**Hand-over note: refuelling machine, gas-cooled graphite station**

The customer is a utility building one station. It needs an on-load refuelling machine, so that fuel can be changed while the reactor runs, with the means to bring the machine its services. One machine is needed, in one year, and no repeat is promised.

**Work**
- Lift fuel elements (137 × 600 mm, 20 kg) and shield plugs of 1,650 kg. All have a 56 mm knob on a 24 mm neck.
- Reach 15 m below the floor, and 750 mm to any side of a standpipe's axis.
- Hold 40 elements and two plugs per visit, and remove 25 kW of decay heat.
- Serve a strip running from 5 m in front of the reference point to 10 m behind it, and 350 mm to each side.

**Interfaces**
- The standpipes end flush with the floor in a flat face with a tapered DN 500 mouth. Plugs seal in a 476 mm seat with a locking groove above it.
- Carbon dioxide at 30 bar. Whatever enters the reactor sees 400 °C and heavy radiation.
- Supply is 400 V and 40 kW. Power, signals, gas and air come from a floor point 14.2 m to the left and 10.1 m behind the reference point. Nothing may trail over the standpipes.

**Limits**
- 600 t on the floor, and 20 m under the roof.
- 300 mm of steel between irradiated fuel and people on the hall floor. Nobody is on the machine during a transfer.
- Loss of power must not drop a load or break the seal to the reactor.

**Price**
The customer has €12 million for the machine, delivered and erected. He expects to maintain it with his own fitters.

**Our side**
We have a heavy fabrication works with plate, machine and sheet-metal shops, and the usual foundries, forges, moulders, gear cutters and drive suppliers.

# The design

## What the shielding does to everything else

The payload is small: 1,650 kg, or 16.2 kN. The steel round the fuel sets the machine's size. I use 200 mm blocks, a 150 mm liner and the 60 mm vessel wall, 410 mm in all beside the stored fuel.

The mass estimate is 480 t. Adding up the plates gives nearer 530 t, and I size with that. Shield and liner weigh about 30 t per metre of height, so carrying them from 10.46 m to the vessel's top at 13.6 m would add 93 t and break the 600 t limit. They stop at 10.46 m. This is acceptable only because nobody is on the machine during a transfer.

## Standing 530 t on the floor

A portal on two floor rails travels along the strip, and a crab on top makes the sideways correction. Moving the whole portal sideways would need a second track across the standpipes.

The crab's rollers stand 3,000 mm from the centre and move 400 mm each way. The legs reach from 2,380 to 3,700 mm, so every roller stays above a leg and, in running, the girders only brace the frame.

With the crab fully to one side, a wheel carries about 710 kN. On a 190 mm rail and an 800 mm wheel that is about 590 MPa of contact pressure. S355 starts to flow near 1.8 × 345 = 620 MPa. Four wheels would give about 830 MPa, so I use eight, in rocking two-wheel bogies. Uneven rails could use up the 5% in hand, so the corner loads must be worked out. A roller carries about 1,100 kN at 790 MPa, so the crab's rails are 450 HB wear steel.

Each bogie's 180 mm pivot pin takes 710 kN per side at a lever of 70 mm, which bends it to 87 MPa.

## Reaching 15 m down under a 20 m roof

A rigid mast that works 15 m below the floor from above a closed valve must be nearly 18 m long, and would park with its top above 20 m. Ropes need no such room. The grab hangs on two 10 mm ropes. A folding chute, on its own ropes, leads it sideways below the floor.

The winch gives 3,500 N m. At the outer rope layer of 150 mm that is 23.3 kN, against 16.5 kN for plug and grab. Two ropes of 90 kN give a factor of 11. The winches' motors and brakes sit outside the gas, where fitters can reach them, at the price of sealed shafts.

The chute's 2,000 mm middle length swings out 25°, or 845 mm. Its own weight, the lower length, the links and a loaded grab need about 1,240 N m there. The jack gives 10 kN × 0.148 m = 1,480 N m.

Two crossed hooks of hardened 420 steel hold the load, which pulls them shut. Each shank, 12 × 16 mm, sees up to about 510 MPa, or 720 MPa if the hoist pulls its full 23.3 kN. The hooks' yield and the ropes' strength at 400 °C must still be shown to bear it.

## Storing fuel and plugs

Twelve tubes stand on an 850 mm pitch radius: nine for fuel, five elements deep, and three wide ones. Two of these hold plugs, and the open one passes the chute. The magazine hangs on a thrust bearing above the gas. Even without plugs and fuel, its roughly 55 kN outweighs the 24 kN by which 30 bar lifts the 100 mm shaft. A 3,000 N m worm drive turns it, and a bolt locks each station.

## Sealing to the standpipe

Three hydraulic cylinders push down a sliding snout. Gas between its 500 mm tube and the 526 mm seal bore lifts it by 63 kN, and the cylinders hold 145 kN. Load-holding valves keep that force without power. Two bellows take up misalignment, and three struts carry the thrust past them. A gate valve above closes the vessel, moved by a 20 kN screw jack.

## Travel drives

Two 8,400 N m units drive through 72 and 120 teeth to 400 mm wheel radius: 70 kN in all, or 1.3% of the weight. Four 3,500 N m units on 200 mm rollers give the crab 70 kN too. Both resistances are to be measured at erection.

## Services that follow 15 m of travel

From floor pin to crab pin the distance varies from 11.7 to 22.1 m. A telescopic boom would have to take up 10 m of hose. Two hinged links, 16.4 and 10.8 m between pins, keep hoses and cables at constant length and only bend them at hinges and swivels. The links are S355 hollow sections on 80 mm pins in spherical bearings.

Power, signals, gas, air and blowdown run on top in cleats and end on the crab. Hanging leads feed the portal, and risers the galleries. A two-channel stop board drops the contactors, and the drives' spring brakes set.

## Making one machine for €12 million

One machine repays no patterns or dies. Frames are welded from flame-cut, plasma-cut and sawn S355. Vessel and shield are rolled courses up to 1,500 mm high, in S355 and S235. Flat 200 mm heads avoid pressing dished ones. Wheels are cut from 42CrMo4 slab, hardened and ground, with bolted flanges. Gasket faces are ground after welding, so each has 0.5 mm to lose. Tubes, plates and chute inside the gas are mostly 304 stainless.

Galleries and railings are laser-cut and sawn S235. Gearmotors, bearings, cylinders, blowers, cooler and cubicles are bought.

## Erection and upkeep

Rails come first, then bogies, legs and girders, then the crab. The lower vessel, with shield, valve and snout, is lowered through the crab and bolted down. That lift, over 300 t, needs gear agreed with the customer. Magazine, chute, upper vessel, galleries and winches follow, and the boom comes last. The 11 m magazine cannot pass whole over the 10.46 m shield under a 20 m roof, so its upper spindle must follow by itself and be welded on inside, at 8.2 m, before the upper vessel goes on. The welders work from a stage on the magazine's top plate, plumb the spindle first and measure its run-out afterwards. Meanwhile the magazine stands on its foot, 35 mm low, until the crane lifts it for the bearing. The 6.3 m chute must go in before the upper vessel, as it could not pass over the finished hoist housing, 17.9 m high. A 500 mm manway leads into the vessel. The nose shield unbolts from below. Shoes 20 mm above the side girders take the crab while a roller is changed. The crab is first run 350 mm toward that side, so that the shoe stands over the girder's outer web; the 30 mm top flange alone could not carry it.

## Check against the brief

- **Payload, 1,650 kg:** met by the hoist, 23.3 kN against 16.5 kN; hot hooks and ropes are still open.
- **Depth and side reach:** met, 17.1 m at full side reach, and 845 mm.
- **Storage:** met, 45 elements and two plugs.
- **Strip:** met. The hoist line, 850 mm ahead of the machine's centre, reaches 6.85 m forward, 10.15 m back and 400 mm to each side.
- **Height:** met, 18.1 m over the leads on the lid. The boom's knee stays lower.
- **Mass:** met, 480 t estimated and about 530 t by adding up.
- **Supply:** met, if the new cooler's fan draws under 3 kW. All other motors together are 38 kW at the shaft. Travel and hoisting are never simultaneous, so at most 30 kW run. At about 85% efficiency they draw 35 kW, and the 24 V supply and lamps 1.5 kW.
- **Standpipe and knob fit:** met on the sizes given, with 475 mm plug rings in the 476 mm seat and hooks that close to 24 mm. The customer must confirm the mouth's taper, the groove and notches for the chute's head. Sealing is to be tested.
- **30 bar:** missed at the top head. The shell sees 3 × 1,390 / 60 = 70 MPa. The head's three openings leave 0.53 of its width, so bending reaches 3 × (1,390 / 200)² / 0.53, about 270 MPa, where plate this thick should stay near 190. It needs 250 mm, which would see 175 MPa and should stay near 180. This is the price of flat heads. The 200 mm bottom head, with one opening, sees 3 × (1,390 / 200)² / 0.82 = 177 MPa, and the hoist housing's 100 mm floor 3 × (600 / 100)² / 0.58 = 186 MPa, both under 190. With under a tenth in hand, these rough sums call for a full stress analysis of all three plates. The valve's 80 mm cover is still to be checked for bending, and its 26 bolts for 86 kN each.
- **Shielding:** met through the walls, 330 mm at the thinnest, in the floor slab in front of the snout. Missed at the openings below: an 80 mm hatch cover, which needs a 250 mm block under it, cable ways and a 20 mm floor gap. These need a dose survey and local blocks.
- **25 kW of heat:** missed as it stands. The cooler is rated at 30 kW, but no coolant line reaches it and no baffle forces gas through the fuel tubes. The floor point has no water, so the cooler must be air-blown, for 25 + 11 = 36 kW with the blowers' heat, and its fan adds to the 38 kW. A baffle must close the magazine's rim, and sliding skirts must part the three wide tubes from the gas below, with the chute's way left free. A plain ring with 15 mm of running gap would leave 110,000 mm² open at the rim, against 44,000 mm² round the fuel and 14,000 mm² in the vents beneath it, so the rim needs a sliding seal.
- **400 °C and radiation:** missed at the plugs' seals, whose FKM rubber bears only about 200 °C. They need graphite or metal seals; whether the plug's weight seats these, and the hoist's spare 23.3 − 16.5 = 6.8 kN draws them out again, is to be tested hot. Being stiff, they also need an upper ring that comes off, as only rubber can be stretched over the welded one. The grab's steel spring, and the locking patches and compound on the screws of chute and grab, fail in that heat too, and need a nickel alloy and lock wire. The snout's nose ring is also FKM, so its temperature is to be worked out. The rest is to be tested. The drives and load cells of chute and grab are made to order, a delivery risk.
- **Loss of power:** to be tested. Brakes set, the grab stays locked and the chute folds by its weight.
- **Clear standpipes:** met, the services run overhead.
- **Price:** not costed. Cut-and-welded plate, flat heads and bought drives serve it, but a costing against the €12 million must come before release.
- **Own fitters:** not shown. The outer drives unbolt, but work inside the vessel needs a maintenance plan.

One more weak spot: the reels hold eleven turns a layer. With the chute down, the grab's ropes run 11 mm into the line of the chute reels' flanges at the outer end of their winding, and a worn rope can drop a plug. The reels must be narrowed to ten turns, the grab's set 5 mm further in and the chute's 5 mm further out. The ropes then pass 9 mm clear, and 2.3 turns stay on the reel at full depth.

## Thin head, hot seals, rubbing ropes

None of these changes is in the model that follows. Top head, rope reels, plug seals, cooler, the magazine's baffle and skirts, shield blocks at the hatch, the cable ways and the floor gap, the upper spindle's and the chute's own steps in the order of erection, the grab's spring, the screw locks of chute and grab, and the checks still open on the valve cover and elsewhere above hold up its release.

design.py (build123d, millimetres) builds the pieces and their assembly, and ends with product, the parts list, where each made piece names the folder of its shop programs. Its other words: bodies: what moves as one, the first standing still; joins: how the copies of a body hold; joints: a tree, each at 0 in the pose drawn; stops: copies that meet at the end of a range; loops: pins that close a linkage; couples: gears, screws, belts and cables; springs: their two ends; cables: drawn only; order: each copy with the way it comes from, and how far; show: about six seconds of the product at work; stands: false if it is held, hung or bolted down; mounted: what a wall, door or bench holds; along: threaded on before the wire is fixed; digs: goes into the ground; carries: the load of its use; yearly: how many are made in a year; spec: the ratings, loads, sizes and flows of such a product; drives: what moves each axis; tools: tool points with their payload. Part 1 of 6:

FILE: design.py
"""On-load refuelling machine of a gas-cooled graphite reactor, with the boom that brings its services.

The portal travels along y on floor rails, the crab crosses it along x, and the shielded vessel stands in the crab."""

from contextlib import contextmanager
from functools import cache
from math import acos, asin, atan, atan2, cos, degrees, hypot, pi, radians, sin, sqrt, tan

from build123d import *


# ---- Sizes: general
PLAY = 0.1  # of a running fit, off the shaft
FIT = 0.06  # interference of a bearing seat, P7 or p6
LEAD_IN = 0.5  # ground chamfer of pins and their bores
EDGE_BREAK = 0.5  # ground off the plates with the longest free edges
# Every other cut edge that stays free is brushed or dressed at the bench before coating, and drawn square
ROOT_GAP = 0.2  # where pieces that lean or slip into each other are welded
GASKET_T, GASKET_FREE, GASKET_W = 2, 2.5, 15  # a steel spacer round the valve's gasket stops its squeeze at a fifth
WOUND_T = 3  # a spiral-wound gasket, closed on its centring ring
COVER_THREAD = 70  # for the M24 x 140 bolts of all covers
FACING = 0.5  # ground off a gasket's faces after welding
HUB_D, HUB_PIN = 160, 25  # the winches' hubs, and the spring pin through them
HUB_KEYWAY = {6: 2.8, 14: 5.4, 16: 6.4}  # DIN 6885, depth in the hub by the key's height
PITCH = {3: 0.5, 4: 0.7, 5: 0.8, 6: 1, 8: 1.25, 10: 1.5, 12: 1.75, 16: 2, 20: 2.5, 24: 3, 30: 3.5}  # ISO 261, coarse
CLEAR = {3: 3.4, 4: 4.5, 5: 5.5, 6: 6.6, 8: 9, 10: 11, 12: 13.5, 16: 17.5, 20: 22, 24: 26, 30: 33}  # ISO 273, medium
HEX = {5: (8, 3.5), 6: (10, 4), 8: (13, 5.3), 10: (16, 6.4), 12: (18, 7.5), 16: (24, 10), 20: (30, 12.5), 24: (36, 15), 30: (46, 18.7)}  # ISO 4017

# ---- Sizes: track and bogies
TRAVEL = (-6000, 11000)
RAIL_X, RAIL_W, RAIL_H, RAIL_L, RAIL_LENGTHS = 2960, 190, 40, 6000, 5
STOP_T, STOP_H, STOP_L, STOP_HEEL, BUFFER_L, BUFFER_Z = 150, 320, 450, 55, 100, 250
STOP_BOLTS = [(x, y) for x in (-40, 40) for y in (220, 320)]  # behind the stop's face
PIVOT_Y, WHEEL_Y, WHEEL_D, WHEEL_W, AXLE_D = 2170, 650, 800, 200, 180
AXLE_Z = RAIL_H + WHEEL_D / 2
WHEEL_BEARING = (AXLE_D, 280, 100)  # 24036
BOGIE_HALF, BOGIE_T, BOGIE_NOSE, BOGIE_TAIL, BOGIE_LOW, BOGIE_TOP, BOGIE_BEVEL, HOOD_T = 510, 60, 1110, 1085, 70, 930, 300, 20
BOGIE_IN = BOGIE_HALF - BOGIE_T
BOSS_Y, BOSS_Z, BOSS_D = 900, 190, 140
WHEEL_FLANGE_D, WHEEL_FLANGE_T, WHEEL_BOLT_R, WHEEL_BOLTS, GEAR_PIN_R = 850, 25, 320, 8, 220
CAP_T, AXLE_CAP_D, PIVOT_CAP_D = 20, 280, 420
TRAVEL_MODULE, WHEEL_TEETH, PINION_TEETH, GEAR_W, PINION_BORE = 6, 120, 72, 80, 100
PINION_Y = -WHEEL_Y - TRAVEL_MODULE * (WHEEL_TEETH + PINION_TEETH) / 2
DRIVE_X, DRIVE_W, BED_T, BED_END = 375, 300, 60, -2670
BED_Z = BOGIE_LOW + BED_T
DRIVE_DOWELS = [(DRIVE_X, y) for y in (-1115, -1645)]
DRIVE_FEET = [(x + side, y) for side in (-100, 100) for x, y in DRIVE_DOWELS]
BRAKE_Y, BRAKE_Z, BRAKE_FEET = -2200, 850, [(0, -380), (0, 380)]

# ---- Sizes: portal
WALL = 30
PORTAL_X, PORTAL_Y, PORTAL_H = 3700, 2800, 4500
LEG_X, LEG_Y, LEG_KNEE, LEG_CAP_T = 2380, 1540, 3050, 100  # inner faces; the legs taper below the knee
FOOT_X, FOOT_HALF, FOOT_Z, FOOT_T = 3540, 410, 1030, 50
FORK_T, FORK_HALF, FORK_LOW = 60, 330, 130
LEG_HALF, TAPER_H = (PORTAL_Y - LEG_Y) / 2, LEG_KNEE - FOOT_Z
LEAN_Y, LEAN_X = atan((LEG_HALF - FOOT_HALF) / TAPER_H), atan((PORTAL_X - FOOT_X) / TAPER_H)
GIRDER_W, GIRDER_H, HAUNCH, CROSS_GIRDER_Y = 700, 900, 550, 2350
FLANGE_W = GIRDER_W - 2 * WALL
LUG_X, LUG_Y = 3250, 1080
FLOOR_T = 6
END_DECK_Z, END_DECK_Y, END_DECK_W = 1800, 3100, 1100
SIDE_DECK_Z, SIDE_DECK_X, SIDE_DECK_W, SIDE_DECK_L, SIDE_BEAM_H = 2000, 3580, 1150, 3000, 240
BEAM_W, BEAM_H = 100, 200  # hollow section of platforms and galleries
BUMPER_Y, BUMPER_Z, BUMPER_BACK_Y, BUMPER_BACK_Z, BUMPER_PITCH, BUMPER_ARM, BUMPER_D = 3500, 550, 3300, 780, 1050, 1000, 70
LADDER_Y, LADDER_W, LADDER_LOW, RUNG_PITCH, STILE_W, STILE_T = 1180, 450, 130, 280, 60, 15
ACCESS_AT, ACCESS_STILE_W, ACCESS_STAYS, ACCESS_HOOPS = (3060, 3080, 1000), 100, (5200, 5780), range(2450, 7000, 750)  # the ladder up to the crab
TUBE_D, LOW_RAIL_H, RAIL_TOP, RAIL_MID, PANEL_L, STANCHION_T = 42.4, 850, 970, 480, 2750, 20

# ---- Sizes: crab
CROSS = 400
CRAB_X, CRAB_Y, CRAB_LOW, CRAB_TOP, BELLY, BELLY_Y = 3350, 2900, 5100, 5900, 220, (1500, 1850)
CRAB_H = CRAB_TOP - CRAB_LOW
ROLLER_X, ROLLER_Y, ROLLER_D, ROLLER_W = CRAB_X - GIRDER_W / 2, 2250, 400, 340
ROLLER_FLANGE_D, ROLLER_FLANGE_T, ROLLER_BOLT_R = 450, 20, 165
GUIDE_GAP = {-1: 1.5, 1: 8}  # the front cross rails guide; the back ones leave room for the gauge to stray
ROLLER_Z = PORTAL_H + RAIL_H + ROLLER_D / 2
ROLLER_BEARING, ROLLER_STUB, ROLLER_STUB_L, ROLLER_KEY = (160, 240, 80), 100, 95, (28, 16, 80)  # 24032 and DIN 6885
BLOCK_IN, BLOCK_T, BLOCK_R, BLOCK_BOLT_R, BLOCK_FEET, BLOCK_FOOT_T = ROLLER_W / 2 + 35, 80, 190, 160, 260, 60
DIAGONAL_R, DIAGONAL_T, WELL_GAP = 2150, 100, 70
PAW_R, PAW_T, PAW_BOLTS, PAW_ARC, PAW_GUSSETS = 2400, 100, (-450, -200, 200, 450), (-36, 20), (-28, 12)

# ---- Sizes: body
COURSE = 1500  # rings are welded from rolled plates of the cutting table's width
VESSEL_R, VESSEL_T, VESSEL_Z, VESSEL_COURSES, HEAD_T = 1450, 60, 2900, 7, 200
VESSEL_TOP = VESSEL_Z + VESSEL_COURSES * COURSE + HEAD_T
SHIELD_R, SHIELD_T, SHIELD_COURSES, LINER_T, LINER_COURSES, SHIELD_LID_T = 1900, 200, 5, 150, 6, 60
SHIELD_H = SHIELD_COURSES * COURSE
SHIELD_TOP = VESSEL_Z + SHIELD_H + SHIELD_LID_T
TIE_R, TIE_THREAD = 1505, 50
TIE_L = (SHIELD_H + SHIELD_LID_T) / 2 + TIE_THREAD - 5
RIBS, RIB_T, RIB_FOOT_R = 12, 100, 1600
COLLAR_R, COLLAR_T, COLLAR_Z = 1740, 40, 12420
BRANCH_Z, BRANCH_AT, BRANCH_D, BRANCH_WALL, BRANCH_L, BRANCH_HOLE = 10750, (60, 90), 76.1, 6, 450, 60.5  # cooled gas in, hot gas out
DOWNCOMER_D, DOWNCOMER_WALL, DOWNCOMER_R, DOWNCOMER_Z, DOWNCOMER_L = 60.3, 4, 1240, VESSEL_Z + 100, 5000
MANWAY_D, MANWAY_T, MANWAY_RING_T, MANWAY_BOLT_R = 700, 80 - FACING, 100 - FACING, 310
SKIRT_Z, SLAB_T, FLOOR_GAP, NOSE_SLABS = VESSEL_Z - HEAD_T - COURSE, 200, 20, 4  # the shield round the snout
NOSE_SHIELD_R, NOSE_FLANGE_R, NOSE_BOLT_R, SKIRT_WAY_R, SKIRT_WAY, SKIRT_MANWAY_R = (390, 800), (520, 930), 860, 1300, 90, 1080
SKIRT_FLOOR_Z, CAMERA_AT = FLOOR_GAP + (NOSE_SLABS + 1) * SLAB_T, (-1250, -400)

# ---- Sizes: galleries
BAY, POST, GUARD_H, MESH_T, MESH_PITCH, MESH_HOLE = 1110, 60, 1100, 3, 80, 68
GALLERY = 3 * BAY + POST / 2  # half the width; one more bay overhangs at one end
LOWER_DECK, UPPER_DECK = 8100, VESSEL_TOP
SOFFIT_SLOPE, SOFFIT_T, SOFFIT_EDGE, SOFFIT_W = radians(20), 4, GALLERY - 15, 1500
WALK_W, RING_JOIST_Y = GALLERY - SHIELD_R, 2200
HATCH_X, HATCH_Y, HATCH = -950, 2650, 700
CAGE_HOOPS = (10550, 11300, 12050, 12800)
NOTCH_W, NOTCH_L, GATE_X, GATE_W, GATE_H = 450, 950, 1150, 1400, 1750
TUB_X, TUB_L, TUB_H = -1230, 2340, 300
PERCH_Z, PERCH_L, PERCH_W = 11000, 1150, 900
RUNWAY_R, RUNWAY_FROM, RUNWAY_L, RUNWAY_Z, STAY_D, STAY_Z = 1950, 600, 2700, 10970, 16, 11900
STEP_X, STEP_Y, STEP_L, STEP_W, STEP_T = -2690, -100, 2900, 590, 10
STEP_H = STEP_W + STEP_T

# ---- Sizes: hoist housing and winches
HOUSING_Y, HOUSING_R, HOUSING_T, HOUSING_Z, HOUSING_BASE_T = -1000, 650, 50, 14650, 100
LID_D, LID_T, LID_FLANGE_T, LID_BOLTS, LID_BOLT_R = 1600, 150 - FACING, 200 - FACING, 48, 760
LINE_R, BORE, HEAD_BORE = 850, 480, 500  # the hoist line from the body's axis, the passage along it, and its flame-cut holes
WINCH_OFFSET = 550  # of each winch from the housing's girth seam
WINCH_Z = {"grab": HOUSING_Z + COURSE + WINCH_OFFSET, "chute": HOUSING_Z + COURSE - WINCH_OFFSET}
ROPE_X, ROPE_D, LIFT = {"grab": 29, "chute": 190}, 10, {"grab": 32000, "chute": 17000}
REEL_X, REEL_D, REEL_RIM, REEL_HUB, ROPE_LAYERS, SPOOL_T = {"grab": 77, "chute": 187}, 350, 10, 50, 4, 5
SPOOL_W, ROPE_ROOM = 11 * ROPE_D, 1  # eleven turns a layer, and the room between them and each flange
REEL_W = SPOOL_W + 2 * (ROPE_ROOM + REEL_RIM)
REEL_R = -HOUSING_Y - LINE_R  # the outer layer of rope runs off on the hoist line, and lasts until the grab is inside the magazine
REEL_MEAN_R = REEL_R - ROPE_D * (ROPE_LAYERS - 1) / 2
ROPE_OFF = round(sqrt(REEL_R * ROPE_D))  # below the shaft, where the rope is clear of its turns
WINCH_SHAFT, WINCH_BEARING, WINCH_SEAL, WINCH_END, WINCH_PIN_X = 110, (120, 215, 58), 140, 1130, 1100  # 22224 K on a sleeve H 3124
LEAD_Z, LEAD_D, FEEDTHROUGH_X = 17150, 14, 330  # the grab's lead hangs between its reels, and the chute's plumb over its motor
NOZZLE_HOLE, NOZZLE_IN, NOZZLE_OUT, NOZZLE_BOLT_R, NOZZLE_FLANGE = 130, 590, 800, 150, 350

# ---- Sizes: magazine
STATIONS, WIDE_TUBE, FUEL_TUBE, MAGAZINE_R, MAGAZINE_Z, MAGAZINE_H, MAGAZINE_T = 12, 550, 170, 1160, 3130, 3100, 30  # five elements deep; a plug hangs clear above it
WIDE_BORE, FUEL_VENT = WIDE_TUBE - 20, (158, 70)  # an element bridges its vent, and gas rises past it
SPINDLE_D, SPINDLE_BORE, SPINDLE_Z, SPINDLE_L = 220, 180, 3080, 5150
SPINDLE_BEARING, SPINDLE_NUT, SPINDLE_PITCH, SPINDLE_BUSH = (100, 170, 42), (130, 18), 2, (100, 120, 110)  # 29320, KM 20, and the guide at the foot
SLEEVE_D, SLEEVE_FLANGE_T, SLEEVE_BOLT_R = 300, 80, 170
WORM_H, WORM_BORE, WORM_KEY, INDEX_D, INDEX_T, LOCK_STROKE, LOCK_D, LOCK_W = 240, 80, (22, 14, 100), 400, 25, 25, 50, 40
PLUG_D, PLUG_L, PLUG_FOOT_D, PLUG_RING_T, PLUG_CAP_D, PLUG_CAP_H = 450, 1130, 320, 20, 400, 115
DOG_W, DOG_H, DOG_STROKE, DOG_LUG, DOG_STOP_R, CAM_R, CAM_H, STEM_D = 60, 80, 20, 10, 100, 60, 40, 60
KNOB_D, KNOB_H, KNOB_RECESS, KNOB_RIM, NECK_D, NECK_L = 56, 25, 48, 5, 24, 40
SKID_R, SKID_T, SKID_HORN, SKIDS, FUNNEL_D, FUNNEL_H = BORE / 2 - 2.5, 12, 100, range(45, 360, 90), 220, 100

# ---- Sizes: valve and snout
GATE, GATE_T, GATE_STROKE, VALVE_RIM, VALVE_T, VALVE_GAP, SEAT_D = 600, 80, 560, 150, 80, 100 - FACING, 560
COVER_T, GATE_BEVEL, GATE_BEVEL_ANGLE, SEAT_SEAL_H = VALVE_T - FACING, 2.5, 20, 13.5
GATE_Z = VESSEL_Z - HEAD_T - VALVE_T - VALVE_GAP / 2
VALVE_LOW = GATE_Z - VALVE_GAP / 2 - GASKET_T - COVER_T
SNOUT_D, SNOUT_STROKE, GLAND_Z, GLAND_T, GLAND_BORE, GLAND_BOLT_R, RAM_R = 500, 400, 1400, 100, 540, 310, 440
GLAND_PLAY, BUSH_PIN_R = 0.8, 262
PORT_D, PORT_BORE, PORT_Z, ROOT_VALVE_L = 30, 18, 2150, 160
NOSE_FACE, NOSE_CORD, KEEPER_T = SNOUT_STROKE - 20, 10, 8  # it meets a standpipe's face at floor level with 20 of stroke in hand
YOKE_Z, YOKE_T, SLIDING_L, BELLOWS_L, NOSE_L = 1290, 40, 1110, 160, 360
NOSE_COLLAR_D, NOSE_COLLAR_T, STRUT_D, STRUT_R = 730, 50, 35, 325

# ---- Sizes: chute and grab
CHUTE_TOP, CHUTE_HEAD_D, CHUTE_PLATE_T, CHUTE_HEAD_H = 14200, 460, 20, 450
TURN_BEARING, TURN_BOLT_R = (160, 295, 35), (92, 135)
TURN_MODULE, TURN_TEETH, TURN_PINION_TEETH, TURN_GEAR_T = 3, 100, 25, 25
TURN_MOTOR_R = TURN_MODULE * (TURN_TEETH + TURN_PINION_TEETH) / 2
TURN_GEAR_Z = CHUTE_TOP - CHUTE_HEAD_H - TURN_BEARING[2] - 2  # its upper face
CHUTE_TUBE, MIDDLE_TUBE, MAST_R, MAST_T, MAST_ARC, MAST_Z, MAST_L = 220, 250, 220, 6, 240, 13600, 2700
HINGE_Z, REACH_L, REACH, HINGE_GAP, LINK_X = 12250, 2000, 25, 130, -110
CHUTE_L = TURN_GEAR_Z - TURN_GEAR_T - HINGE_Z - HINGE_GAP
LIP_H, LIP_R, LIP_BLEND, MOUTH_H, MOUTH_R = 55, 138, 100, 115, 175
CUFF_X, CUFF_Y, CUFF_T, CHEEK_T, STRAP_T = 135, 145, 20, 15, 10
JACK_X, JACK_L = 165, 800
GRAB_TOP, GRAB_D, GRAB_BORE, GRAB_L, GRAB_CAP_T = 15200, 130, 100, 390, 50
JAW_T, JAW_PIVOT, JAW_TAIL, JAW_OPEN, GRAB_STROKE = 12, 30, 60, 10, 20
ROCKER_Z, ROCKER_T, ROCKER_END, ROCKER_PIN, CELL_EYE_T, CELL_PIN, CELL_H = 27, 8, 14, 16, 16, 12, 125

# ---- Sizes: boom
BOOM_FOOT, BOOM_HEAD = (-14200, 10100, 0), (-3800, -2250, CRAB_TOP)
BASE_T, PEDESTAL_D, PEDESTAL_H, RING_H, PIN_RISE = 40, 500, 640, 80, 260
RING_BOLT_R = (155, 220)  # inner and outer ring
TURRET_Z = 3 * BASE_T + PEDESTAL_H + RING_H
MAIN_L, MAIN_W, MAIN_H, MAIN_TIP_H, MAIN_TUBE_L, MAIN_TAPER_L = 16360, 510, 480, 320, 4200, 2990
JIB_L, JIB_W, JIB_H, JIB_TUBE_L = 10820, 400, 360, 5000
LINK_T, LINK_FROM, KNEE_DROP, EYE_T, BOOM_PIN, EYE_BORE = 10, 300, 300, 50, 80, 120
CAGE_R, CAGE_Z, CAGE_H, CAGE_OFFSET, GUIDE_R = 1060, 280, 480, 620, 900
BRACKET_HALF, BRACKET_L = 450, 950
SPAN = hypot(BOOM_HEAD[0] - BOOM_FOOT[0], BOOM_HEAD[1] - BOOM_FOOT[1])
HEADING = degrees(atan2(BOOM_HEAD[1] - BOOM_FOOT[1], BOOM_HEAD[0] - BOOM_FOOT[0]))
CHORD, MAIN_PINS, JIB_PINS = hypot(SPAN, BOOM_HEAD[2]), hypot(MAIN_L, KNEE_DROP), hypot(JIB_L, KNEE_DROP)
MAIN_RISE = degrees(acos((MAIN_PINS**2 + CHORD**2 - JIB_PINS**2) / (2 * MAIN_PINS * CHORD)) + atan2(BOOM_HEAD[2], SPAN) + atan2(KNEE_DROP, MAIN_L))
JIB_RISE = degrees(acos((JIB_PINS**2 + CHORD**2 - MAIN_PINS**2) / (2 * JIB_PINS * CHORD)) - atan2(BOOM_HEAD[2], SPAN) + atan2(KNEE_DROP, JIB_L))

# ---- Sizes: equipment
BEDPLATE, BEDPLATE_T, BEDPLATE_HOLES = (920, 460), 20, [(x, y) for x in (-430, 430) for y in (-190, 190)]
PAD, PAD_T, LUG_T, SHEET_T, SHEET_BEND = 60, 25, 10, 3, 4
GEAR_GUARD_X, GEAR_GUARD_L, GEAR_GUARD_H = (50, 218), 410, 500
GEAR_GUARD_PADS = [(PAD / 2 - BOGIE_IN, 250), (0, BOGIE_TOP - HOOD_T - PAD / 2)]
CABINET_W, CABINET_D, CABINET_H, CABINET_Y = 1330, 600, 1000, -2700
RELAY_X, RELAY_Y, RESISTOR_AT = 2780, (-265, 665), (-3000, -1010)
BUTTON_AT, CRAB_BUTTON_AT, GALLERY_BUTTON_AT, BUTTON_H = (3380, 1400), (2500, 2650), (1500, -2300), 830  # on the legs within reach from beside the track
BOARD, BOARD_HOLES = (120, 80), [(x, y) for x in (-54, 0, 54) for y in (-34, 34)]
BOARD_TERMINALS = [(x, y) for y in (-33, 33) for x in (-38, -18, 28)]

S355, S235, INOX, ALLOY, SHAFTING, WEAR = "structural steel S355", "mild steel S235", "stainless steel 304", "alloy steel 42CrMo4", "hardened shaft steel", "wear steel 450 HB"
BROWN, DARK, YELLOW, PALE, BOOM, BARE = "#8d5a46 paint", "#56191d paint", "#e3a412 paint", "#dcbf98 paint", "#783c34 paint", "steel"
X, Y, Z = Vector(1, 0, 0), Vector(0, 1, 0), Vector(0, 0, 1)
BOTH = (-1, 1)
CORNERS = [(sx, sy) for sx in BOTH for sy in BOTH]


# ======== Features that many pieces share


def polar(r, angle, z=None):
    x, y = r * cos(radians(angle)), r * sin(radians(angle))
    return (x, y) if z is None else (x, y, z)


def around(r, count, first=0, z=None):
    return [polar(r, first + 360 * k / count, z) for k in range(count)]


def sized(points, d):
    return [(x, y, d) for x, y in points]


def rect(w, h, x=0, y=0, r=0):
    return [(x + sx * w / 2, y + sy * h / 2, r) for sx, sy in ((-1, -1), (1, -1), (1, 1), (-1, 1))]


def outline(corners):
    """A sketch through corners (x, y) or (x, y, radius); a number gives a circle of that diameter."""
    if isinstance(corners, Sketch):
        return corners
    with BuildSketch() as sketch:
        if isinstance(corners, (int, float)):
            Circle(corners / 2)
        else:
            Polygon(*[c[:2] for c in corners], align=None)
            for x, y, r in (c for c in corners if len(c) > 2 and c[2]):
                fillet(sketch.vertices().sort_by_distance((x, y, 0))[0], r)
    return sketch.sketch


def sector(inner, outer, start, end):
    with BuildSketch() as sketch:
        Circle(outer)
        if inner:
            Circle(inner, mode=Mode.SUBTRACT)
        Polygon((0, 0), *[polar(2 * outer, start + (end - start) * k / 3) for k in range(4)], align=None, mode=Mode.INTERSECT)
    return sketch.sketch


def teeth(module, count):
    """Involute spur teeth of 20 degrees, one of them on +x, thinned by 0.05 modules of backlash."""
    r = module * count / 2
    base, root, tip = r * cos(radians(20)), r - 1.25 * module, r + module

    def half(at):
        roll = acos(base / max(at, base))
        return degrees((pi / 2 - 0.05) * module / (2 * r) + tan(radians(20)) - radians(20) - tan(roll) + roll)

    start = max(base, root)
    radii = [start + (tip - start) * k / 4 for k in range(5)]
    with BuildLine() as tooth:
        for side in BOTH:
            Spline(*[polar(at, side * half(at)) for at in radii])
            if start > root:
                Line(polar(root, side * half(root)), polar(start, side * half(start)))
        ThreePointArc(polar(tip, -half(tip)), (tip, 0), polar(tip, half(tip)))
        ThreePointArc(polar(root, half(root)), polar(root, 180 / count), polar(root, 360 / count - half(root)))
    return Sketch([Face(Wire([edge.rotate(Axis.Z, 360 * k / count) for k in range(count) for edge in tooth.edges()]))])


def keyway(bore, key):
    """The hub's keyway to DIN 6885, toward +x."""
    reach = bore / 2 + HUB_KEYWAY[key[1]]
    return rect(reach, key[0], x=reach / 2)


def plate(t, shape, holes=(), windows=()):
    """A flat piece about z = 0, with round holes (x, y, d) and shaped windows."""
    sketches = [outline(s) for s in (shape, *windows)]
    with BuildPart() as part:
        with BuildSketch(Plane.XY.offset(-t / 2)):
            add(sketches[0])
            for x, y, d in holes:
                with Locations((x, y)):
                    Circle(d / 2, mode=Mode.SUBTRACT)
            if windows:
                add(sketches[1:], mode=Mode.SUBTRACT)
        extrude(amount=t, dir=Z)
    return part.part


def bar(w, h, length, wall=0, mitre=0):
    """A flat or a hollow section along z, centred; with a mitre both ends lean, and the +x side is the short one."""
    with BuildPart() as part:
        with BuildSketch(Plane.XY.offset(-length / 2 - w * bool(mitre))):
            if wall:
                RectangleRounded(w, h, 2 * wall)
                RectangleRounded(w - 2 * wall, h - 2 * wall, wall, mode=Mode.SUBTRACT)
            else:
                Rectangle(w, h)
        extrude(amount=length + 2 * w * bool(mitre))
        for end in BOTH if mitre else ():
            split(bisect_by=Plane((0, 0, end * length / 2), z_dir=(sin(mitre), 0, end * cos(mitre))), keep=Keep.BOTTOM)
    return part.part


def pipe(d, length, wall=0):
    """A tube or a round bar standing on z = 0."""
    with BuildPart() as part:
        with BuildSketch():
            Circle(d / 2)
            if wall:
                Circle(d / 2 - wall, mode=Mode.SUBTRACT)
        extrude(amount=length)
    return part.part


def turned(profile, arc=360, blend=None):
    """Revolved about z from corners (r, z), or (r, z, chamfer); blend is a radius at the last corner."""
    with BuildPart() as part:
        with BuildSketch(Plane.XZ) as sketch:
            Polygon(*[c[:2] for c in profile], align=None)
            for r, z, size in (c for c in profile if len(c) > 2):
                chamfer(sketch.vertices().sort_by_distance((r, z, 0))[0], size)
            if blend:
                fillet(sketch.vertices().sort_by_distance((*profile[-1], 0))[0], blend)
        revolve(axis=Axis.Z, revolution_arc=arc)
    return part.part


def rolled(outer, t, height, arc):
    """A rolled plate standing on z = 0, from +x round to its arc."""
    return turned([(outer - t, 0), (outer, 0), (outer, height), (outer - t, height)], arc)


def bent(d, wall, corners, radius):
    """A tube through these corners, bent to one radius."""
    corners = [Vector(c) for c in corners]
    ways = [(b - a).normalized() for a, b in zip(corners, corners[1:])]
    with BuildPart() as part:
        with BuildLine() as path:
            here = corners[0]
            for corner, before, after in zip(corners[1:], ways, ways[1:]):
                back = radius * tan(radians(before.get_angle(after)) / 2)
                Line(here, corner - before * back)
                here = corner + after * back
                TangentArc(corner - before * back, here, tangent=before)
            Line(here, corners[-1])
        with BuildSketch(Plane(corners[0], z_dir=ways[0])):
            Circle(d / 2)
            Circle(d / 2 - wall, mode=Mode.SUBTRACT)
        sweep(path=path.wire())
    return part.part


def rod(d, at, way, length):
    return Solid.make_cylinder(d / 2, length, Plane(at, z_dir=way))


def block(x0, x1, y0, y1, z0, z1, r=0):
    box = Solid.make_box(x1 - x0, y1 - y0, z1 - z0, Plane((x0, y0, z0)))
    return box.fillet(r, box.edges()) if r else box


def tapped(m, at, way, depth):
    """A blind tapped hole: the thread at its major diameter, three pitches of core hole, and the drill's point."""
    core, deep = m - PITCH[m], depth + 3 * PITCH[m]
    hole = turned([(0, 0), (m / 2, 0), (m / 2, depth), (core / 2, depth), (core / 2, deep), (0, deep + 0.3 * core)])
    return Plane(at, z_dir=way).location * hole


def drilled(d, at, way, depth):
    """A blind hole with the drill's point."""
    return Plane(at, z_dir=way).location * turned([(0, 0), (d / 2, 0), (d / 2, depth), (0, depth + 0.3 * d)])


def shaped(*features, cut=()):
    """One piece from the features that are added, less those that are cut."""
    with BuildPart() as part:
        for feature in features:
            add(feature)
        if cut:
            add(list(cut), mode=Mode.SUBTRACT)
    return part.part


def led_in(part, d):
    """The piece with a lead-in chamfer at both ends of its bores or its outside of this diameter."""
    with BuildPart() as eased:
        add(part)
        chamfer(eased.edges().filter_by(GeomType.CIRCLE).filter_by(lambda edge: abs(2 * edge.radius - d) < 0.2), LEAD_IN)
    return eased.part


def dressed(part):
    """A flat piece with its outline's edges broken on both faces."""
    with BuildPart() as eased:
        add(part)
        chamfer([edge for face in eased.faces().filter_by(Plane.XY) for edge in face.outer_wire().edges()], EDGE_BREAK)
    return eased.part


def motor(d, length, at, way, box):
    """The features of a flange motor: flange, finned frame, cowl over fan and brake, and terminal box."""
    place = Plane(at, x_dir=box, z_dir=way).location
    fins = [polar(d * (0.5 if k % 4 < 2 else 0.44), 5 * k) for k in range(72)]
    return [place * f for f in (
        pipe(d * 1.05, 0.06 * length),
        Pos(0, 0, 0.33 * length) * plate(0.6 * length, fins),
        turned([(0, 0.6 * length), (0.51 * d, 0.6 * length), (0.51 * d, length, 0.08 * d), (0, length)]),
        block(0.3 * d, 0.7 * d, -0.25 * d, 0.25 * d, 0.15 * length, 0.45 * length))]


def race(bearing, outer, crown=0):
    """One ring of a rolling bearing (bore, outside, width), standing on z = 0; by the crown its rollers reach into the outer ring."""
    bore, outside, width = bearing
    r, seat = (2 * bore + outside) / 6 + outer * PLAY / 2, (outside if outer else bore) / 2
    rollers = [(r, 8), (r + crown, 8), (r + crown, width - 8), (r, width - 8)] * bool(crown)
    return turned([(seat, 0, 1), (r, 0, 1), *rollers, (r, width, 1), (seat, width, 1)][::-1 if outer else 1])


# ======== The list of pieces, and how their copies are put together

PIECES, PLACES, BODIES, JOINS, JOINTS, ORDER, GROUPS = {}, {}, {"hall": []}, [], [], [], []


def listed(function, entry):
    name = " ".join(w.replace("m", "M", 1) if w[1:2].isdigit() else w for w in function.__name__.split("_")[1:])
    PIECES[name[0].upper() + name[1:]] = entry
    return cache(function)


def made(material, finish, **more):
    return lambda f: listed(f, {"folder": f.__name__[5:], "material": material, "finish": finish, **more})


def bought(name, kg=None, finish=BARE, material="steel", **more):
    return lambda f: listed(f, {"bought": name, **({"material": material, "finish": finish, "grams": round(1000 * kg, 2)} if kg else {}), **more})


def thread(m, at, way, depth, male=False, pitch=None):
    return {"male": male, "d": m, "pitch": pitch or PITCH[m], "from": list(at), "to": list(Vector(at) + Vector(way) * depth)}


def numbers(vector, digits=10):
    return [round(v, digits) + 0 for v in vector]


class Station:
    """A frame, mirrored or not, in which copies are put on one body. It notes their places, joins and steps of assembly."""

    def __init__(self, body, origin=Vector(), axes=(X, Y, Z), steps=ORDER):
        self.body, self.origin, self.axes, self.steps = body, origin, axes, steps

    def way(self, v):
        return sum((a * c for a, c in zip(self.axes, Vector(v))), Vector())

    def point(self, p):
        return self.origin + self.way(p)

    def moved(self, at=(0, 0, 0), turn=0, sx=1, sy=1, rise=0, body=None):
        x, y, z = (a.rotate(Axis.Y, -rise).rotate(Axis.Z, turn) for a in (X * sx, Y * sy, Z))
        return Station(body or self.body, self.point(at), (self.way(x), self.way(y), self.way(z)), self.steps)

    def step(self, copies, way, travel):
        """The way is the side that they come from, or a list of straight moves from their place outward."""
        if isinstance(way, list):
            self.steps.append({"put": copies, "path": [numbers(self.way(move)) for move in way]})
        else:
            self.steps.append({"put": copies, "from": numbers(self.way(way).normalized()), "travel": travel})

    @contextmanager
    def aside(self, name, way=Z, travel=2000):
        """What is put inside this block is built aside, and then comes in as one."""
        bench = Station(self.body, self.origin, self.axes, [])
        yield bench
        GROUPS.append(name)
        label = f"{name} {GROUPS.count(name)}"
        self.steps.append({"group": label, "steps": bench.steps})
        self.step(["@" + label], way, travel)

    def copy(self, name, at, z, x, body=None, **joins):
        z = Vector(z)
        x = Vector(x) if x is not None else X if abs(z.X) < 1e-9 else Z if abs(z.Z) < 1e-9 else Y
        PLACES.setdefault(name, []).append(Plane(self.point(at), self.way(x), self.way(z)).location)
        copy = f"{name}-{len(PLACES[name])}"
        BODIES.setdefault(body or self.body, []).append(copy)
        JOINS.extend([copy, other, kind] for kind, others in joins.items() for other in ([others] if isinstance(others, str) else others))
        return copy

    def put(self, name, at=(0, 0, 0), z=Z, x=None, way=None, travel=300, body=None, **joins):
        """One copy with its own z and x along these ways; unless told, it comes in along its z."""
        copy = self.copy(name, at, z, x, body, **joins)
        self.step([copy], z if way is None else way, travel)
        return copy

    def lay(self, name, at=(0, 0, 0), u=X, v=Y, way=Z, travel=300, body=None, **joins):
        """A plate or bar with its own x and y along u and v; in a mirrored frame it is turned over."""
        hand = self.axes[0].cross(self.axes[1]).dot(self.axes[2])
        return self.put(name, at, Vector(u).cross(Vector(v)) * hand, u, way, travel, body, **joins)

    def unit(self, parts, at=(0, 0, 0), z=Z, x=None, way=None, travel=300):
        """The parts of one bought unit, {name: body}, in one step."""
        copies = [self.copy(name, at, z, x, body) for name, body in parts.items()]
        self.step(copies, z if way is None else way, travel)
        return copies

    def many(self, name, points, z=Z, x=None, way=None, travel=120, body=None, **joins):
        copies = [self.copy(name, at, z, x, body, **joins) for at in points]
        self.step(copies, z if way is None else way, travel)
        return copies

    def flange_bolts(self, name, at, z, r, length):
        """Four bolts behind a flange, each brought in from the side."""
        for a, b in around(1, 4, 45):
            out = Plane((0, 0, 0), z_dir=z).from_local_coords((a, b, 0))
            self.put(name, Vector(at) + out * r, z, way=[Vector(z) * (length + 2), out * 500])

    def joint(self, name, kind, moves, at, axis, **more):
        JOINTS.append({"name": name, "type": kind, "on": self.body, "moves": moves, "at": numbers(self.point(at)), "axis": numbers(self.way(axis)), **more})

    def run(self, d, *corners):
        """The points of a cable that lies on this body, with bends of five diameters."""
        corners = [self.point(c) for c in corners]
        points = []
        for k, (a, b) in enumerate(zip(corners, corners[1:])):
            way, first, last = (b - a).normalized(), k == 0, k == len(corners) - 2
            cut = min(5 * d, (b - a).length * (0.9 if first or last else 0.5))
            start, end = a + way * cut * (not first), b - way * cut * (not last)
            points += [[self.body, numbers(p, 1), numbers(way)] for p in ([start, end] if (end - start).length > 1 else [end])]
        return points


hall, portal, crab = Station("hall"), Station("portal"), Station("crab")
line = crab.moved((0, -LINE_R, 0))


# ======== Standard fasteners: class 8.8, preloaded, and set with locking compound in whatever turns or shakes


def hexagon_bolt(m, length):
    with BuildPart() as bolt:
        with BuildSketch():
            RegularPolygon(HEX[m][0] / 2, 6, major_radius=False)
        extrude(amount=HEX[m][1])
        Cylinder(m / 2, length, align=(Align.CENTER, Align.CENTER, Align.MAX))
    return bolt.part


def hexagon_nut(m, height):
    return shaped(Pos(0, 0, height / 2) * plate(height, around(HEX[m][0] / sqrt(3), 6), [(0, 0, m)]))


@bought("ISO4017 M6x10")
def make_bolt_m6x10():
    return hexagon_bolt(6, 10)


@bought("ISO4017 M8x25")
def make_bolt_m8x25():
    return hexagon_bolt(8, 25)


@bought("ISO4017 M10x55")
def make_bolt_m10x55():
    return hexagon_bolt(10, 55)


@bought("ISO4017 M12x25")
def make_bolt_m12x25():
    return hexagon_bolt(12, 25)


@bought("ISO4017 M12x100")
def make_bolt_m12x100():
    return hexagon_bolt(12, 100)


@bought("ISO4017 M16x50")
def make_bolt_m16x50():
    return hexagon_bolt(16, 50)


@bought("ISO4017 M16x90")
def make_bolt_m16x90():
    return hexagon_bolt(16, 90)


@bought("ISO4017 M24x60")
def make_bolt_m24x60():
    return hexagon_bolt(24, 60)


@bought("ISO4017 M24x90")
def make_bolt_m24x90():
    return hexagon_bolt(24, 90)


@bought("ISO4017 M24x140")
def make_bolt_m24x140():
    return hexagon_bolt(24, 140)


@bought("hexagon bolt M24 x 240, ISO 4014, class 8.8", 0.95, "zinc steel", threads=[thread(24, (0, 0, -167), -Z, 73, True)])
def make_bolt_m24x240():
    return hexagon_bolt(24, 240)


@bought("ISO2338 8x40")
def make_dowel_8x40():
    return pipe(8, 40)


@bought("ISO2338 12x32")
def make_dowel_12x32():
    return pipe(12, 32)


@bought("ISO2338 16x50")
def make_dowel_16x50():
    return pipe(16, 50)


# ======== Track: one of the many parallel pairs that are grouted into the pile cap, each over its own standpipes
# With the stops unbolted the machine runs off the end, to be shifted to another pair; those and the traverser are the hall's, and left out

STOP_Y = (TRAVEL[1] - TRAVEL[0]) / 2 + PIVOT_Y + BOGIE_NOSE + BUFFER_L - (RAIL_LENGTHS - 1) * RAIL_L / 2  # from the middle of an end rail


@made(S355, BARE)
def make_rail():
    return bar(RAIL_W, RAIL_H, RAIL_L)  # lies on the floor rather than sunk in it


@made(S355, BARE)
def make_end_rail():
    return shaped(make_rail(), cut=[rod(24, (x, -RAIL_H / 2, STOP_Y + y), Y, RAIL_H) for x, y in STOP_BOLTS])


@made(S355, BROWN)
def make_end_stop():
    body = plate(STOP_T, [(0, 0), (STOP_L, 0), (STOP_L, STOP_HEEL), (160, STOP_HEEL, 20), (100, STOP_H), (0, STOP_H)])
    return shaped(body, cut=[tapped(24, (0, BUFFER_Z - RAIL_H, 0), X, 55), *[rod(CLEAR[24], (y, 0, x), Y, STOP_HEEL) for x, y in STOP_BOLTS]])


@bought("rubber crane buffer 160 x 100, stud M24", 3, "black rubber", "rubber", threads=[thread(24, (0, 0, 0), -Z, 50, True)])
def make_buffer():
    return turned([(0, -50), (12, -50), (12, 0), (80, 0), (80, BUFFER_L, 20), (0, BUFFER_L)])


def lay_track():
    start = (sum(TRAVEL) - RAIL_LENGTHS * RAIL_L) / 2
    for sx in BOTH:
        rails = []
        for k in range(RAIL_LENGTHS):
            s, end = hall.moved((sx * RAIL_X, start + (k + 0.5) * RAIL_L, RAIL_H), 0 if k else 180), k in (0, RAIL_LENGTHS - 1)
            rails.append(s.lay("End rail" if end else "Rail", (0, 0, -RAIL_H / 2), -X, Z, weld=rails[-1:]))
            if end:
                s.lay("End stop", (0, STOP_Y, 0), Y, Z)
                s.many("Bolt M24x90", [(x, STOP_Y + y, STOP_HEEL) for x, y in STOP_BOLTS])
                s.put("Buffer", (0, STOP_Y, BUFFER_Z - RAIL_H), -Y)
    hall.joint("travel", "slide", "portal", (0, 0, AXLE_Z), Y, range=list(TRAVEL), lifts_off=True)


# ======== Bogies and travel drives


@made(S355, BROWN)
def make_bogie_cheek():
    corners = [(-BOGIE_TAIL, BOGIE_LOW), (BOGIE_NOSE, BOGIE_LOW), (BOGIE_NOSE, BOGIE_TOP - BOGIE_BEVEL), (BOGIE_NOSE - BOGIE_BEVEL, BOGIE_TOP), (-BOGIE_TAIL, BOGIE_TOP)]
    return led_in(plate(BOGIE_T, corners, [(y, AXLE_Z, AXLE_D) for y in (-WHEEL_Y, 0, WHEEL_Y)]), AXLE_D)


@made(S355, BROWN)
def make_bogie_hood():
    return plate(HOOD_T, rect(2 * BOGIE_IN, BOGIE_TAIL + BOGIE_NOSE - BOGIE_BEVEL))


@made(S355, BROWN)
def make_bogie_brow():
    return plate(HOOD_T, rect(2 * BOGIE_HALF, round(BOGIE_BEVEL * sqrt(2))))


@made(S355, BROWN)
def make_bogie_nose():
    return plate(HOOD_T, rect(2 * BOGIE_IN, BOGIE_TOP - BOGIE_BEVEL - BOGIE_LOW))


@made(S355, BROWN)
def make_bogie_tail():
    return plate(HOOD_T, rect(2 * BOGIE_HALF, BOGIE_TOP - BOGIE_LOW))


@made(S355, PALE)
def make_jacking_boss():
    return plate(CAP_T, BOSS_D)


WHEEL_HOLES, GEAR_PINS = around(WHEEL_BOLT_R, WHEEL_BOLTS), around(GEAR_PIN_R, 2)


@made(ALLOY, "blackened steel")
def make_wheel():
    disc = led_in(plate(WHEEL_W, WHEEL_D, [(0, 0, WHEEL_BEARING[1] - FIT)]), WHEEL_BEARING[1])  # cut from slab and ground, with bolted flanges
    return shaped(disc, cut=[*[tapped(24, (*p, side * WHEEL_W / 2), -side * Z, 45) for p in WHEEL_HOLES for side in BOTH],
                             *[drilled(HUB_PIN, (*p, WHEEL_W / 2), -Z, 60) for p in GEAR_PINS]])  # any wheel takes a gear, which two pins centre


@made(WEAR, BARE)
def make_wheel_flange():
    """Its rim guides on the rail's flank, and its bore holds the bearings' outer rings in the wheel."""
    return plate(WHEEL_FLANGE_T, WHEEL_FLANGE_D, [(0, 0, WHEEL_BEARING[1] - 20), *sized(WHEEL_HOLES, CLEAR[24]), *sized(GEAR_PINS, HUB_PIN + 3)])


@made(ALLOY, BARE)
def make_wheel_gear():
    return plate(GEAR_W, teeth(TRAVEL_MODULE, WHEEL_TEETH), [(0, 0, WHEEL_BEARING[1] - 20), *sized(WHEEL_HOLES, CLEAR[24]), *sized(GEAR_PINS, HUB_PIN)])


@made(ALLOY, BARE)
def make_travel_pinion():
    return plate(GEAR_W, teeth(TRAVEL_MODULE, PINION_TEETH), [(0, 0, PINION_BORE)], [keyway(PINION_BORE, ROLLER_KEY)])


@bought("sealed spherical roller bearing 24036, 180 x 280 x 100", 8)
def make_wheel_bearing_inner():
    return race(WHEEL_BEARING, False)


@bought("sealed spherical roller bearing 24036, 180 x 280 x 100", 15)
def make_wheel_bearing_outer():
    return race(WHEEL_BEARING, True)


def pin(d, length, m):
    """A pin with a tapped hole in each end for its cap."""
    return shaped(led_in(pipe(d, length), d), cut=[tapped(m, (0, 0, 0), Z, 2 * m), tapped(m, (0, 0, length), -Z, 2 * m)])


@made(SHAFTING, BARE)
def make_axle():
    return pin(AXLE_D, 2 * BOGIE_HALF, 24)


@made(S235, BARE)
def make_axle_sleeve():
    return pipe(AXLE_D + 20, BOGIE_IN - WHEEL_W / 2, 10 - PLAY / 2)


@made(S235, PALE)
def make_axle_cap():
    return plate(CAP_T, AXLE_CAP_D, [(0, 0, CLEAR[24])])


@made(SHAFTING, BARE)
def make_pivot_pin():
    return pin(AXLE_D - PLAY, FOOT_X - LEG_X, 24)


@made(S235, PALE)
def make_pivot_cap():
    return plate(CAP_T, PIVOT_CAP_D, [(0, 0, CLEAR[24])])


THRUST_T = (FOOT_X - LEG_X) / 2 - FORK_T - BOGIE_HALF


@made(S355, BARE)
def make_thrust_washer():
    return plate(THRUST_T, AXLE_CAP_D, [(0, 0, AXLE_D + 1)])  # thinned to suit the welded fork at erection


def channel(x, back, front, length):
    """Sheet folded twice, along z and open toward -y."""
    right = [(x, back, SHEET_BEND + SHEET_T), (x, front), (x - SHEET_T, front), (x - SHEET_T, back - SHEET_T, SHEET_BEND)]
    return plate(length, right + [(-c[0], *c[1:]) for c in right[::-1]])


@made(S235, BROWN)
def make_gear_guard_plate():
    (inner, outer), half = GEAR_GUARD_X, GEAR_GUARD_H / 2 - SHEET_T
    corners = [(-BOGIE_HALF, BOGIE_LOW), (outer, BOGIE_LOW), (outer, AXLE_Z - half), (inner, AXLE_Z - half), (inner, AXLE_Z + half), (outer, AXLE_Z + half), (outer, BOGIE_TOP), (-BOGIE_HALF, BOGIE_TOP)]
    return plate(LUG_T, corners, sized(GEAR_GUARD_PADS, CLEAR[12]))


@made(S235, BROWN)
def make_gear_guard_side():
    return plate(SHEET_T, rect(GEAR_GUARD_L, GEAR_GUARD_H))


@made("steel DC01", BROWN)
def make_gear_guard_hoop():
    return channel(GEAR_GUARD_H / 2, GEAR_GUARD_L, 0, GEAR_GUARD_X[1] - GEAR_GUARD_X[0])


@made(S355, BROWN)
def make_drive_bed():
    a, b = DRIVE_X - DRIVE_W / 2, DRIVE_X + DRIVE_W / 2 + 15
    corners = [(a, BED_END), (b, BED_END), (b, -BOGIE_TAIL), (BOGIE_IN, -BOGIE_TAIL), (BOGIE_IN, -WHEEL_Y), (a, -WHEEL_Y)]
    return plate(BED_T, corners, sized(DRIVE_FEET, 24) + sized(DRIVE_DOWELS, 16))


@made(S355, BROWN)
def make_brake_pedestal():
    return bar(DRIVE_W, 880, BRAKE_Z - BED_Z - WALL, 8)


@made(S355, BROWN)
def make_brake_seat():
    return plate(WALL, rect(DRIVE_W + 20, 880), sized(BRAKE_FEET, 24))


TRAVEL_DRIVE = "crane travel drive: bevel-helical gearbox 355:1 with 4 kW 400 V motor, thruster drum brake and encoder, 8400 N m at 4 rpm"


@bought(TRAVEL_DRIVE, 620, DARK, "cast iron")
def make_travel_gearbox():
    half, shaft = DRIVE_W / 2, 1200
    return shaped(block(-half, half, -1600, -1150, BED_Z, 1400, 25), block(-half, half, -1670, -BOGIE_TAIL - 2, BED_Z, BED_Z + 25),
                  block(-half - 25, half + 25, -1620, -1110, 950, 1420, 40), *motor(280, 480, (0, -1115, shaft), Y, Z),
                  rod(60, (0, -1610, shaft), -Y, 270), cut=[rod(PINION_BORE + 20 + PLAY, (-half, PINION_Y, AXLE_Z), X, DRIVE_W),
                                                            *[rod(d, (x - DRIVE_X, y, BED_Z), Z, 25) for x, y, d in sized(DRIVE_FEET, CLEAR[24]) + sized(DRIVE_DOWELS, 16)]])


@bought(TRAVEL_DRIVE, 140, PALE)
def make_travel_brake():
    y, z = BRAKE_Y, BRAKE_Z
    return shaped(block(-150, 150, y - 430, y + 430, z, z + 30), rod(400, (0, y + 320, 1200), -Y, 170), rod(90, (0, y + 160, 1200), -Y, 1000),
                  *[block(x - 25, x + 25, y + 170, y + 300, z + 20, 1440, 10) for x in (-170, 170)], block(-190, 190, y + 210, y + 260, 1410, 1450),
                  rod(220, (0, y - 40, z + 20), Z, 520), block(-120, 120, y - 330, y - 200, z + 20, 1330, 30), rod(200, (0, y - 380, 1200), -Y, 220),
                  cut=[rod(CLEAR[24], (x, y + dy, z), Z, 30) for x, dy in BRAKE_FEET])


@bought(TRAVEL_DRIVE, 35, threads=[thread(24, (0, 0, 0), Z, 48)])
def make_travel_output():
    return shaped(rod(PINION_BORE, (0, 0, 0), Z, GEAR_W), rod(PINION_BORE + 20, (0, 0, GEAR_W), Z, DRIVE_W + 15),
                  block(0, PINION_BORE / 2 + 6, -ROLLER_KEY[0] / 2, ROLLER_KEY[0] / 2, 5, GEAR_W - 5), cut=[tapped(24, (0, 0, 0), Z, 48)])


WHEELS = {}


def fit_wheel(s, name, y, driven):
    face = WHEEL_W / 2 + WHEEL_FLANGE_T
    with s.aside("wheel", -Z, 1000) as w:
        wheel = w.put("Wheel", (0, y, AXLE_Z), X, -Y, body=name)
        for side in BOTH:
            _, outer = w.unit({"Wheel bearing inner": s.body, "Wheel bearing outer": name}, (0, y, AXLE_Z), side * X)
            JOINS.append([outer, wheel, "press"])
            w.put("Axle sleeve", (side * WHEEL_W / 2, y, AXLE_Z), side * X)
            w.put("Wheel flange", (side * (face - WHEEL_FLANGE_T / 2), y, AXLE_Z), side * X, -Y, body=name)
            if driven and side > 0:
                w.put("Wheel gear", (face + GEAR_W / 2, y, AXLE_Z), X, -Y, body=name)
                w.many("Hub pin", [(face + GEAR_W - HUB_D, y + a, AXLE_Z + b) for a, b in GEAR_PINS], X, travel=200, body=name, press=wheel)
                w.many("Bolt M24x140", [(face + GEAR_W, y + a, AXLE_Z + b) for a, b in WHEEL_HOLES], X, travel=200, body=name)
            else:
                w.many("Bolt M24x60", [(side * face, y + a, AXLE_Z + b) for a, b in WHEEL_HOLES], side * X, body=name)
    s.put("Axle", (-BOGIE_HALF, y, AXLE_Z), X, travel=1200)
    for side in BOTH:
        s.put("Axle cap", (side * (BOGIE_HALF + CAP_T / 2), y, AXLE_Z), side * X)
        s.put("Bolt M24x60", (side * (BOGIE_HALF + CAP_T), y, AXLE_Z), side * X)
    Station(s.body).joint(name, "hinge", name, s.point((0, y, AXLE_Z)), X)
    WHEELS[name] = wheel


def fit_travel_drive(s, name, bed):
    post = s.lay("Brake pedestal", (DRIVE_X, BRAKE_Y, (BED_Z + BRAKE_Z - WALL) / 2), weld=bed)
    s.lay("Brake seat", (DRIVE_X, BRAKE_Y, BRAKE_Z - WALL / 2), weld=post)
    face = WHEEL_W / 2 + WHEEL_FLANGE_T + 3  # the pinion's inner face, clear of the wheel
    key = Vector(0, *polar(1, 180 / PINION_TEETH))
    with s.aside("travel drive", [-Y * 87, Z * 1500]) as d:
        parts = [d.copy(n, (DRIVE_X, 0, 0), Z, X * s.axes[0].X * s.axes[1].Y) for n in ("Travel gearbox", "Travel brake")]
        d.step([*parts, d.copy("Travel output", (face, PINION_Y, AXLE_Z), X, key, name)], Z, 300)
        d.put("Travel pinion", (face + GEAR_W / 2, PINION_Y, AXLE_Z), -X, key, body=name)
        d.put("Shaft cap", (face - CAP_T / 2, PINION_Y, AXLE_Z), -X, body=name)
        d.put("Bolt M24x60", (face - CAP_T, PINION_Y, AXLE_Z), -X, body=name)
    s.many("Dowel 16x50", [(x, y, BED_Z - 25) for x, y in DRIVE_DOWELS], press=bed)
    s.many("Bolt M24x60", [(x, y, BED_Z + 25) for x, y in DRIVE_FEET] + [(DRIVE_X + x, BRAKE_Y + y, BRAKE_Z + 30) for x, y in BRAKE_FEET])
    Station(s.body).joint(name, "hinge", name, s.point((face, PINION_Y, AXLE_Z)), X)


def fit_gear_guard(s, walls):
    for (x, z), wall in zip(GEAR_GUARD_PADS, walls):
        s.put("Pad", (x, PAD_T / 2 - BOGIE_TAIL, z), -Y, weld=wall)
    face = -BOGIE_TAIL - LUG_T
    with s.aside("gear guard", -Y, 450) as g:
        back = g.lay("Gear guard plate", (0, face + LUG_T / 2, 0), X, Z)
        side = g.lay("Gear guard side", (GEAR_GUARD_X[0] - SHEET_T / 2, face - GEAR_GUARD_L / 2, AXLE_Z), Y, Z, -Y, weld=back)
        g.lay("Gear guard hoop", (sum(GEAR_GUARD_X) / 2, face, AXLE_Z), Z, -Y, -Y, weld=[back, side])
    s.many("Bolt M12x25", [(x, face, z) for x, z in GEAR_GUARD_PADS], -Y)

def build_bogie(k, sx, sy):
    # It rocks on its pivot pin until both wheels bear; on level rails it is listed as one body with the portal
    with portal.moved((sx * RAIL_X, sy * PIVOT_Y, 0), sx=sx, sy=sy).aside("bogie") as s:
        hood = s.lay("Bogie hood", (0, (BOGIE_NOSE - BOGIE_BEVEL - BOGIE_TAIL) / 2, BOGIE_TOP - HOOD_T / 2))
        cheeks = [s.lay("Bogie cheek", (side * (BOGIE_IN + BOGIE_T / 2), 0, 0), Y, Z, side * X, weld=hood) for side in BOTH]
        for side, cheek in zip(BOTH, cheeks):
            s.put("Jacking boss", (side * (BOGIE_HALF + CAP_T / 2), BOSS_Y, BOSS_Z), side * X, weld=cheek)
        s.lay("Bogie nose", (0, BOGIE_NOSE - HOOD_T / 2, (BOGIE_TOP - BOGIE_BEVEL + BOGIE_LOW) / 2), X, Z, Y, weld=cheeks)
        out = (Y + Z).normalized()
        s.put("Bogie brow", Vector(0, BOGIE_NOSE - BOGIE_BEVEL / 2, BOGIE_TOP - BOGIE_BEVEL / 2) + out * HOOD_T / 2, out, weld=cheeks)
        driven = sy < 0
        fit_wheel(s, f"wheel {2 * k - 1}", -WHEEL_Y, driven)
        fit_wheel(s, f"wheel {2 * k}", WHEEL_Y, False)
        if driven:
            fit_travel_drive(s, f"pinion {k}", s.lay("Drive bed", (0, 0, BED_Z - BED_T / 2), way=-Z, weld=cheeks[1]))
            fit_gear_guard(s, (cheeks[0], hood))
        else:
            s.lay("Bogie tail", (0, -BOGIE_TAIL - HOOD_T / 2, (BOGIE_TOP + BOGIE_LOW) / 2), X, Z, -Y, weld=cheeks)


# ======== Portal: four plate-box legs and four haunched box girders


def trapezoid(low, high, height):
    return [(-low, -height / 2), (low, -height / 2), (high, height / 2), (-high, height / 2)]


def leaning(lean):
    """Length of a plate that leans between a leg's foot and its knee."""
    return (TAPER_H - WALL * sin(lean)) / cos(lean)


@made(S355, BROWN)
def make_leg_plate():
    return plate(WALL, rect(2 * LEG_HALF, PORTAL_H - LEG_KNEE))


@made(S355, BROWN)
def make_leg_cap():
    return plate(LEG_CAP_T, rect(PORTAL_X - LEG_X - 2 * WALL, 2 * LEG_HALF - 2 * WALL))


@made(S355, BROWN)
def make_leg_inner_plate():
    return plate(WALL, trapezoid(FOOT_HALF, LEG_HALF, TAPER_H))


@made(S355, BROWN)
def make_leg_outer_plate():
    return dressed(plate(WALL, trapezoid(FOOT_HALF, LEG_HALF, leaning(LEAN_X))))


@made(S355, BROWN)
def make_leg_face_plate():
    half = leaning(LEAN_Y) / 2
    width = (PORTAL_X + FOOT_X) / 2 - LEG_X - 2 * WALL - ROOT_GAP
    flare = half * cos(LEAN_Y) * tan(LEAN_X)
    return plate(WALL, [(0, -half), (width - flare, -half), (width + flare, half), (0, half)])


@made(S355, BROWN)
def make_leg_foot():
    return plate(FOOT_T, rect(FOOT_X - LEG_X, 2 * FOOT_HALF), [(0, 0, 100)])


@made(S355, BROWN)
def make_leg_fork():
    top = FOOT_Z - FOOT_T
    return led_in(plate(FORK_T, [(-FORK_HALF, FORK_LOW), (FORK_HALF, FORK_LOW), (FOOT_HALF, top), (-FOOT_HALF, top)], [(0, AXLE_Z, AXLE_D)]), AXLE_D)


def girder_web(half):
    return plate(WALL, [(0, 0), (0, -GIRDER_H), (half - HAUNCH, -GIRDER_H), (half, -GIRDER_H - HAUNCH), (half, 0)])


@made(S355, BROWN)
def make_cross_web():
    return girder_web(LEG_X)


@made(S355, BROWN)
def make_cross_top_flange():
    return bar(FLANGE_W, WALL, 2 * LEG_X)


@made(S355, BROWN)
def make_cross_bottom_flange():
    return bar(FLANGE_W, WALL, 2 * (LEG_X - HAUNCH))


@made(S355, BROWN)
def make_side_web():
    return girder_web(LEG_Y)


@made(S355, BROWN)
def make_side_top_flange():
    return bar(FLANGE_W, WALL, 2 * LEG_Y)


@made(S355, BROWN)
def make_side_bottom_flange():
    return bar(FLANGE_W, WALL, 2 * (LEG_Y - HAUNCH))


CLOSING_L = CRAB_H - 2 * WALL  # under the portal's haunches, and in the ends of the crab's girders


@made(S355, BROWN)
def make_closing_plate():
    return bar(FLANGE_W, WALL, CLOSING_L)


@made(S355, BROWN)
def make_lifting_lug():
    return plate(40, [(-240, 0), (240, 0), (240, 30), (0, 270, 80), (-240, 30)], [(0, 130, 70)])


CROSS_RAIL_FROM = ROLLER_X - CROSS - ROLLER_D / 2
CROSS_RAIL_L = 2 * CROSS + ROLLER_D


def cross_rail(gap):
    return plate(RAIL_H, rect(CROSS_RAIL_L, ROLLER_W - 2 * gap))


@made(WEAR, BARE)
def make_front_cross_rail():
    return cross_rail(GUIDE_GAP[-1])


@made(WEAR, BARE)
def make_back_cross_rail():
    return cross_rail(GUIDE_GAP[1])


CROSS_RAILS = {-1: "Front cross rail", 1: "Back cross rail"}


@made(S355, DARK)
def make_cross_stop():
    return bar(80, 300, 320)
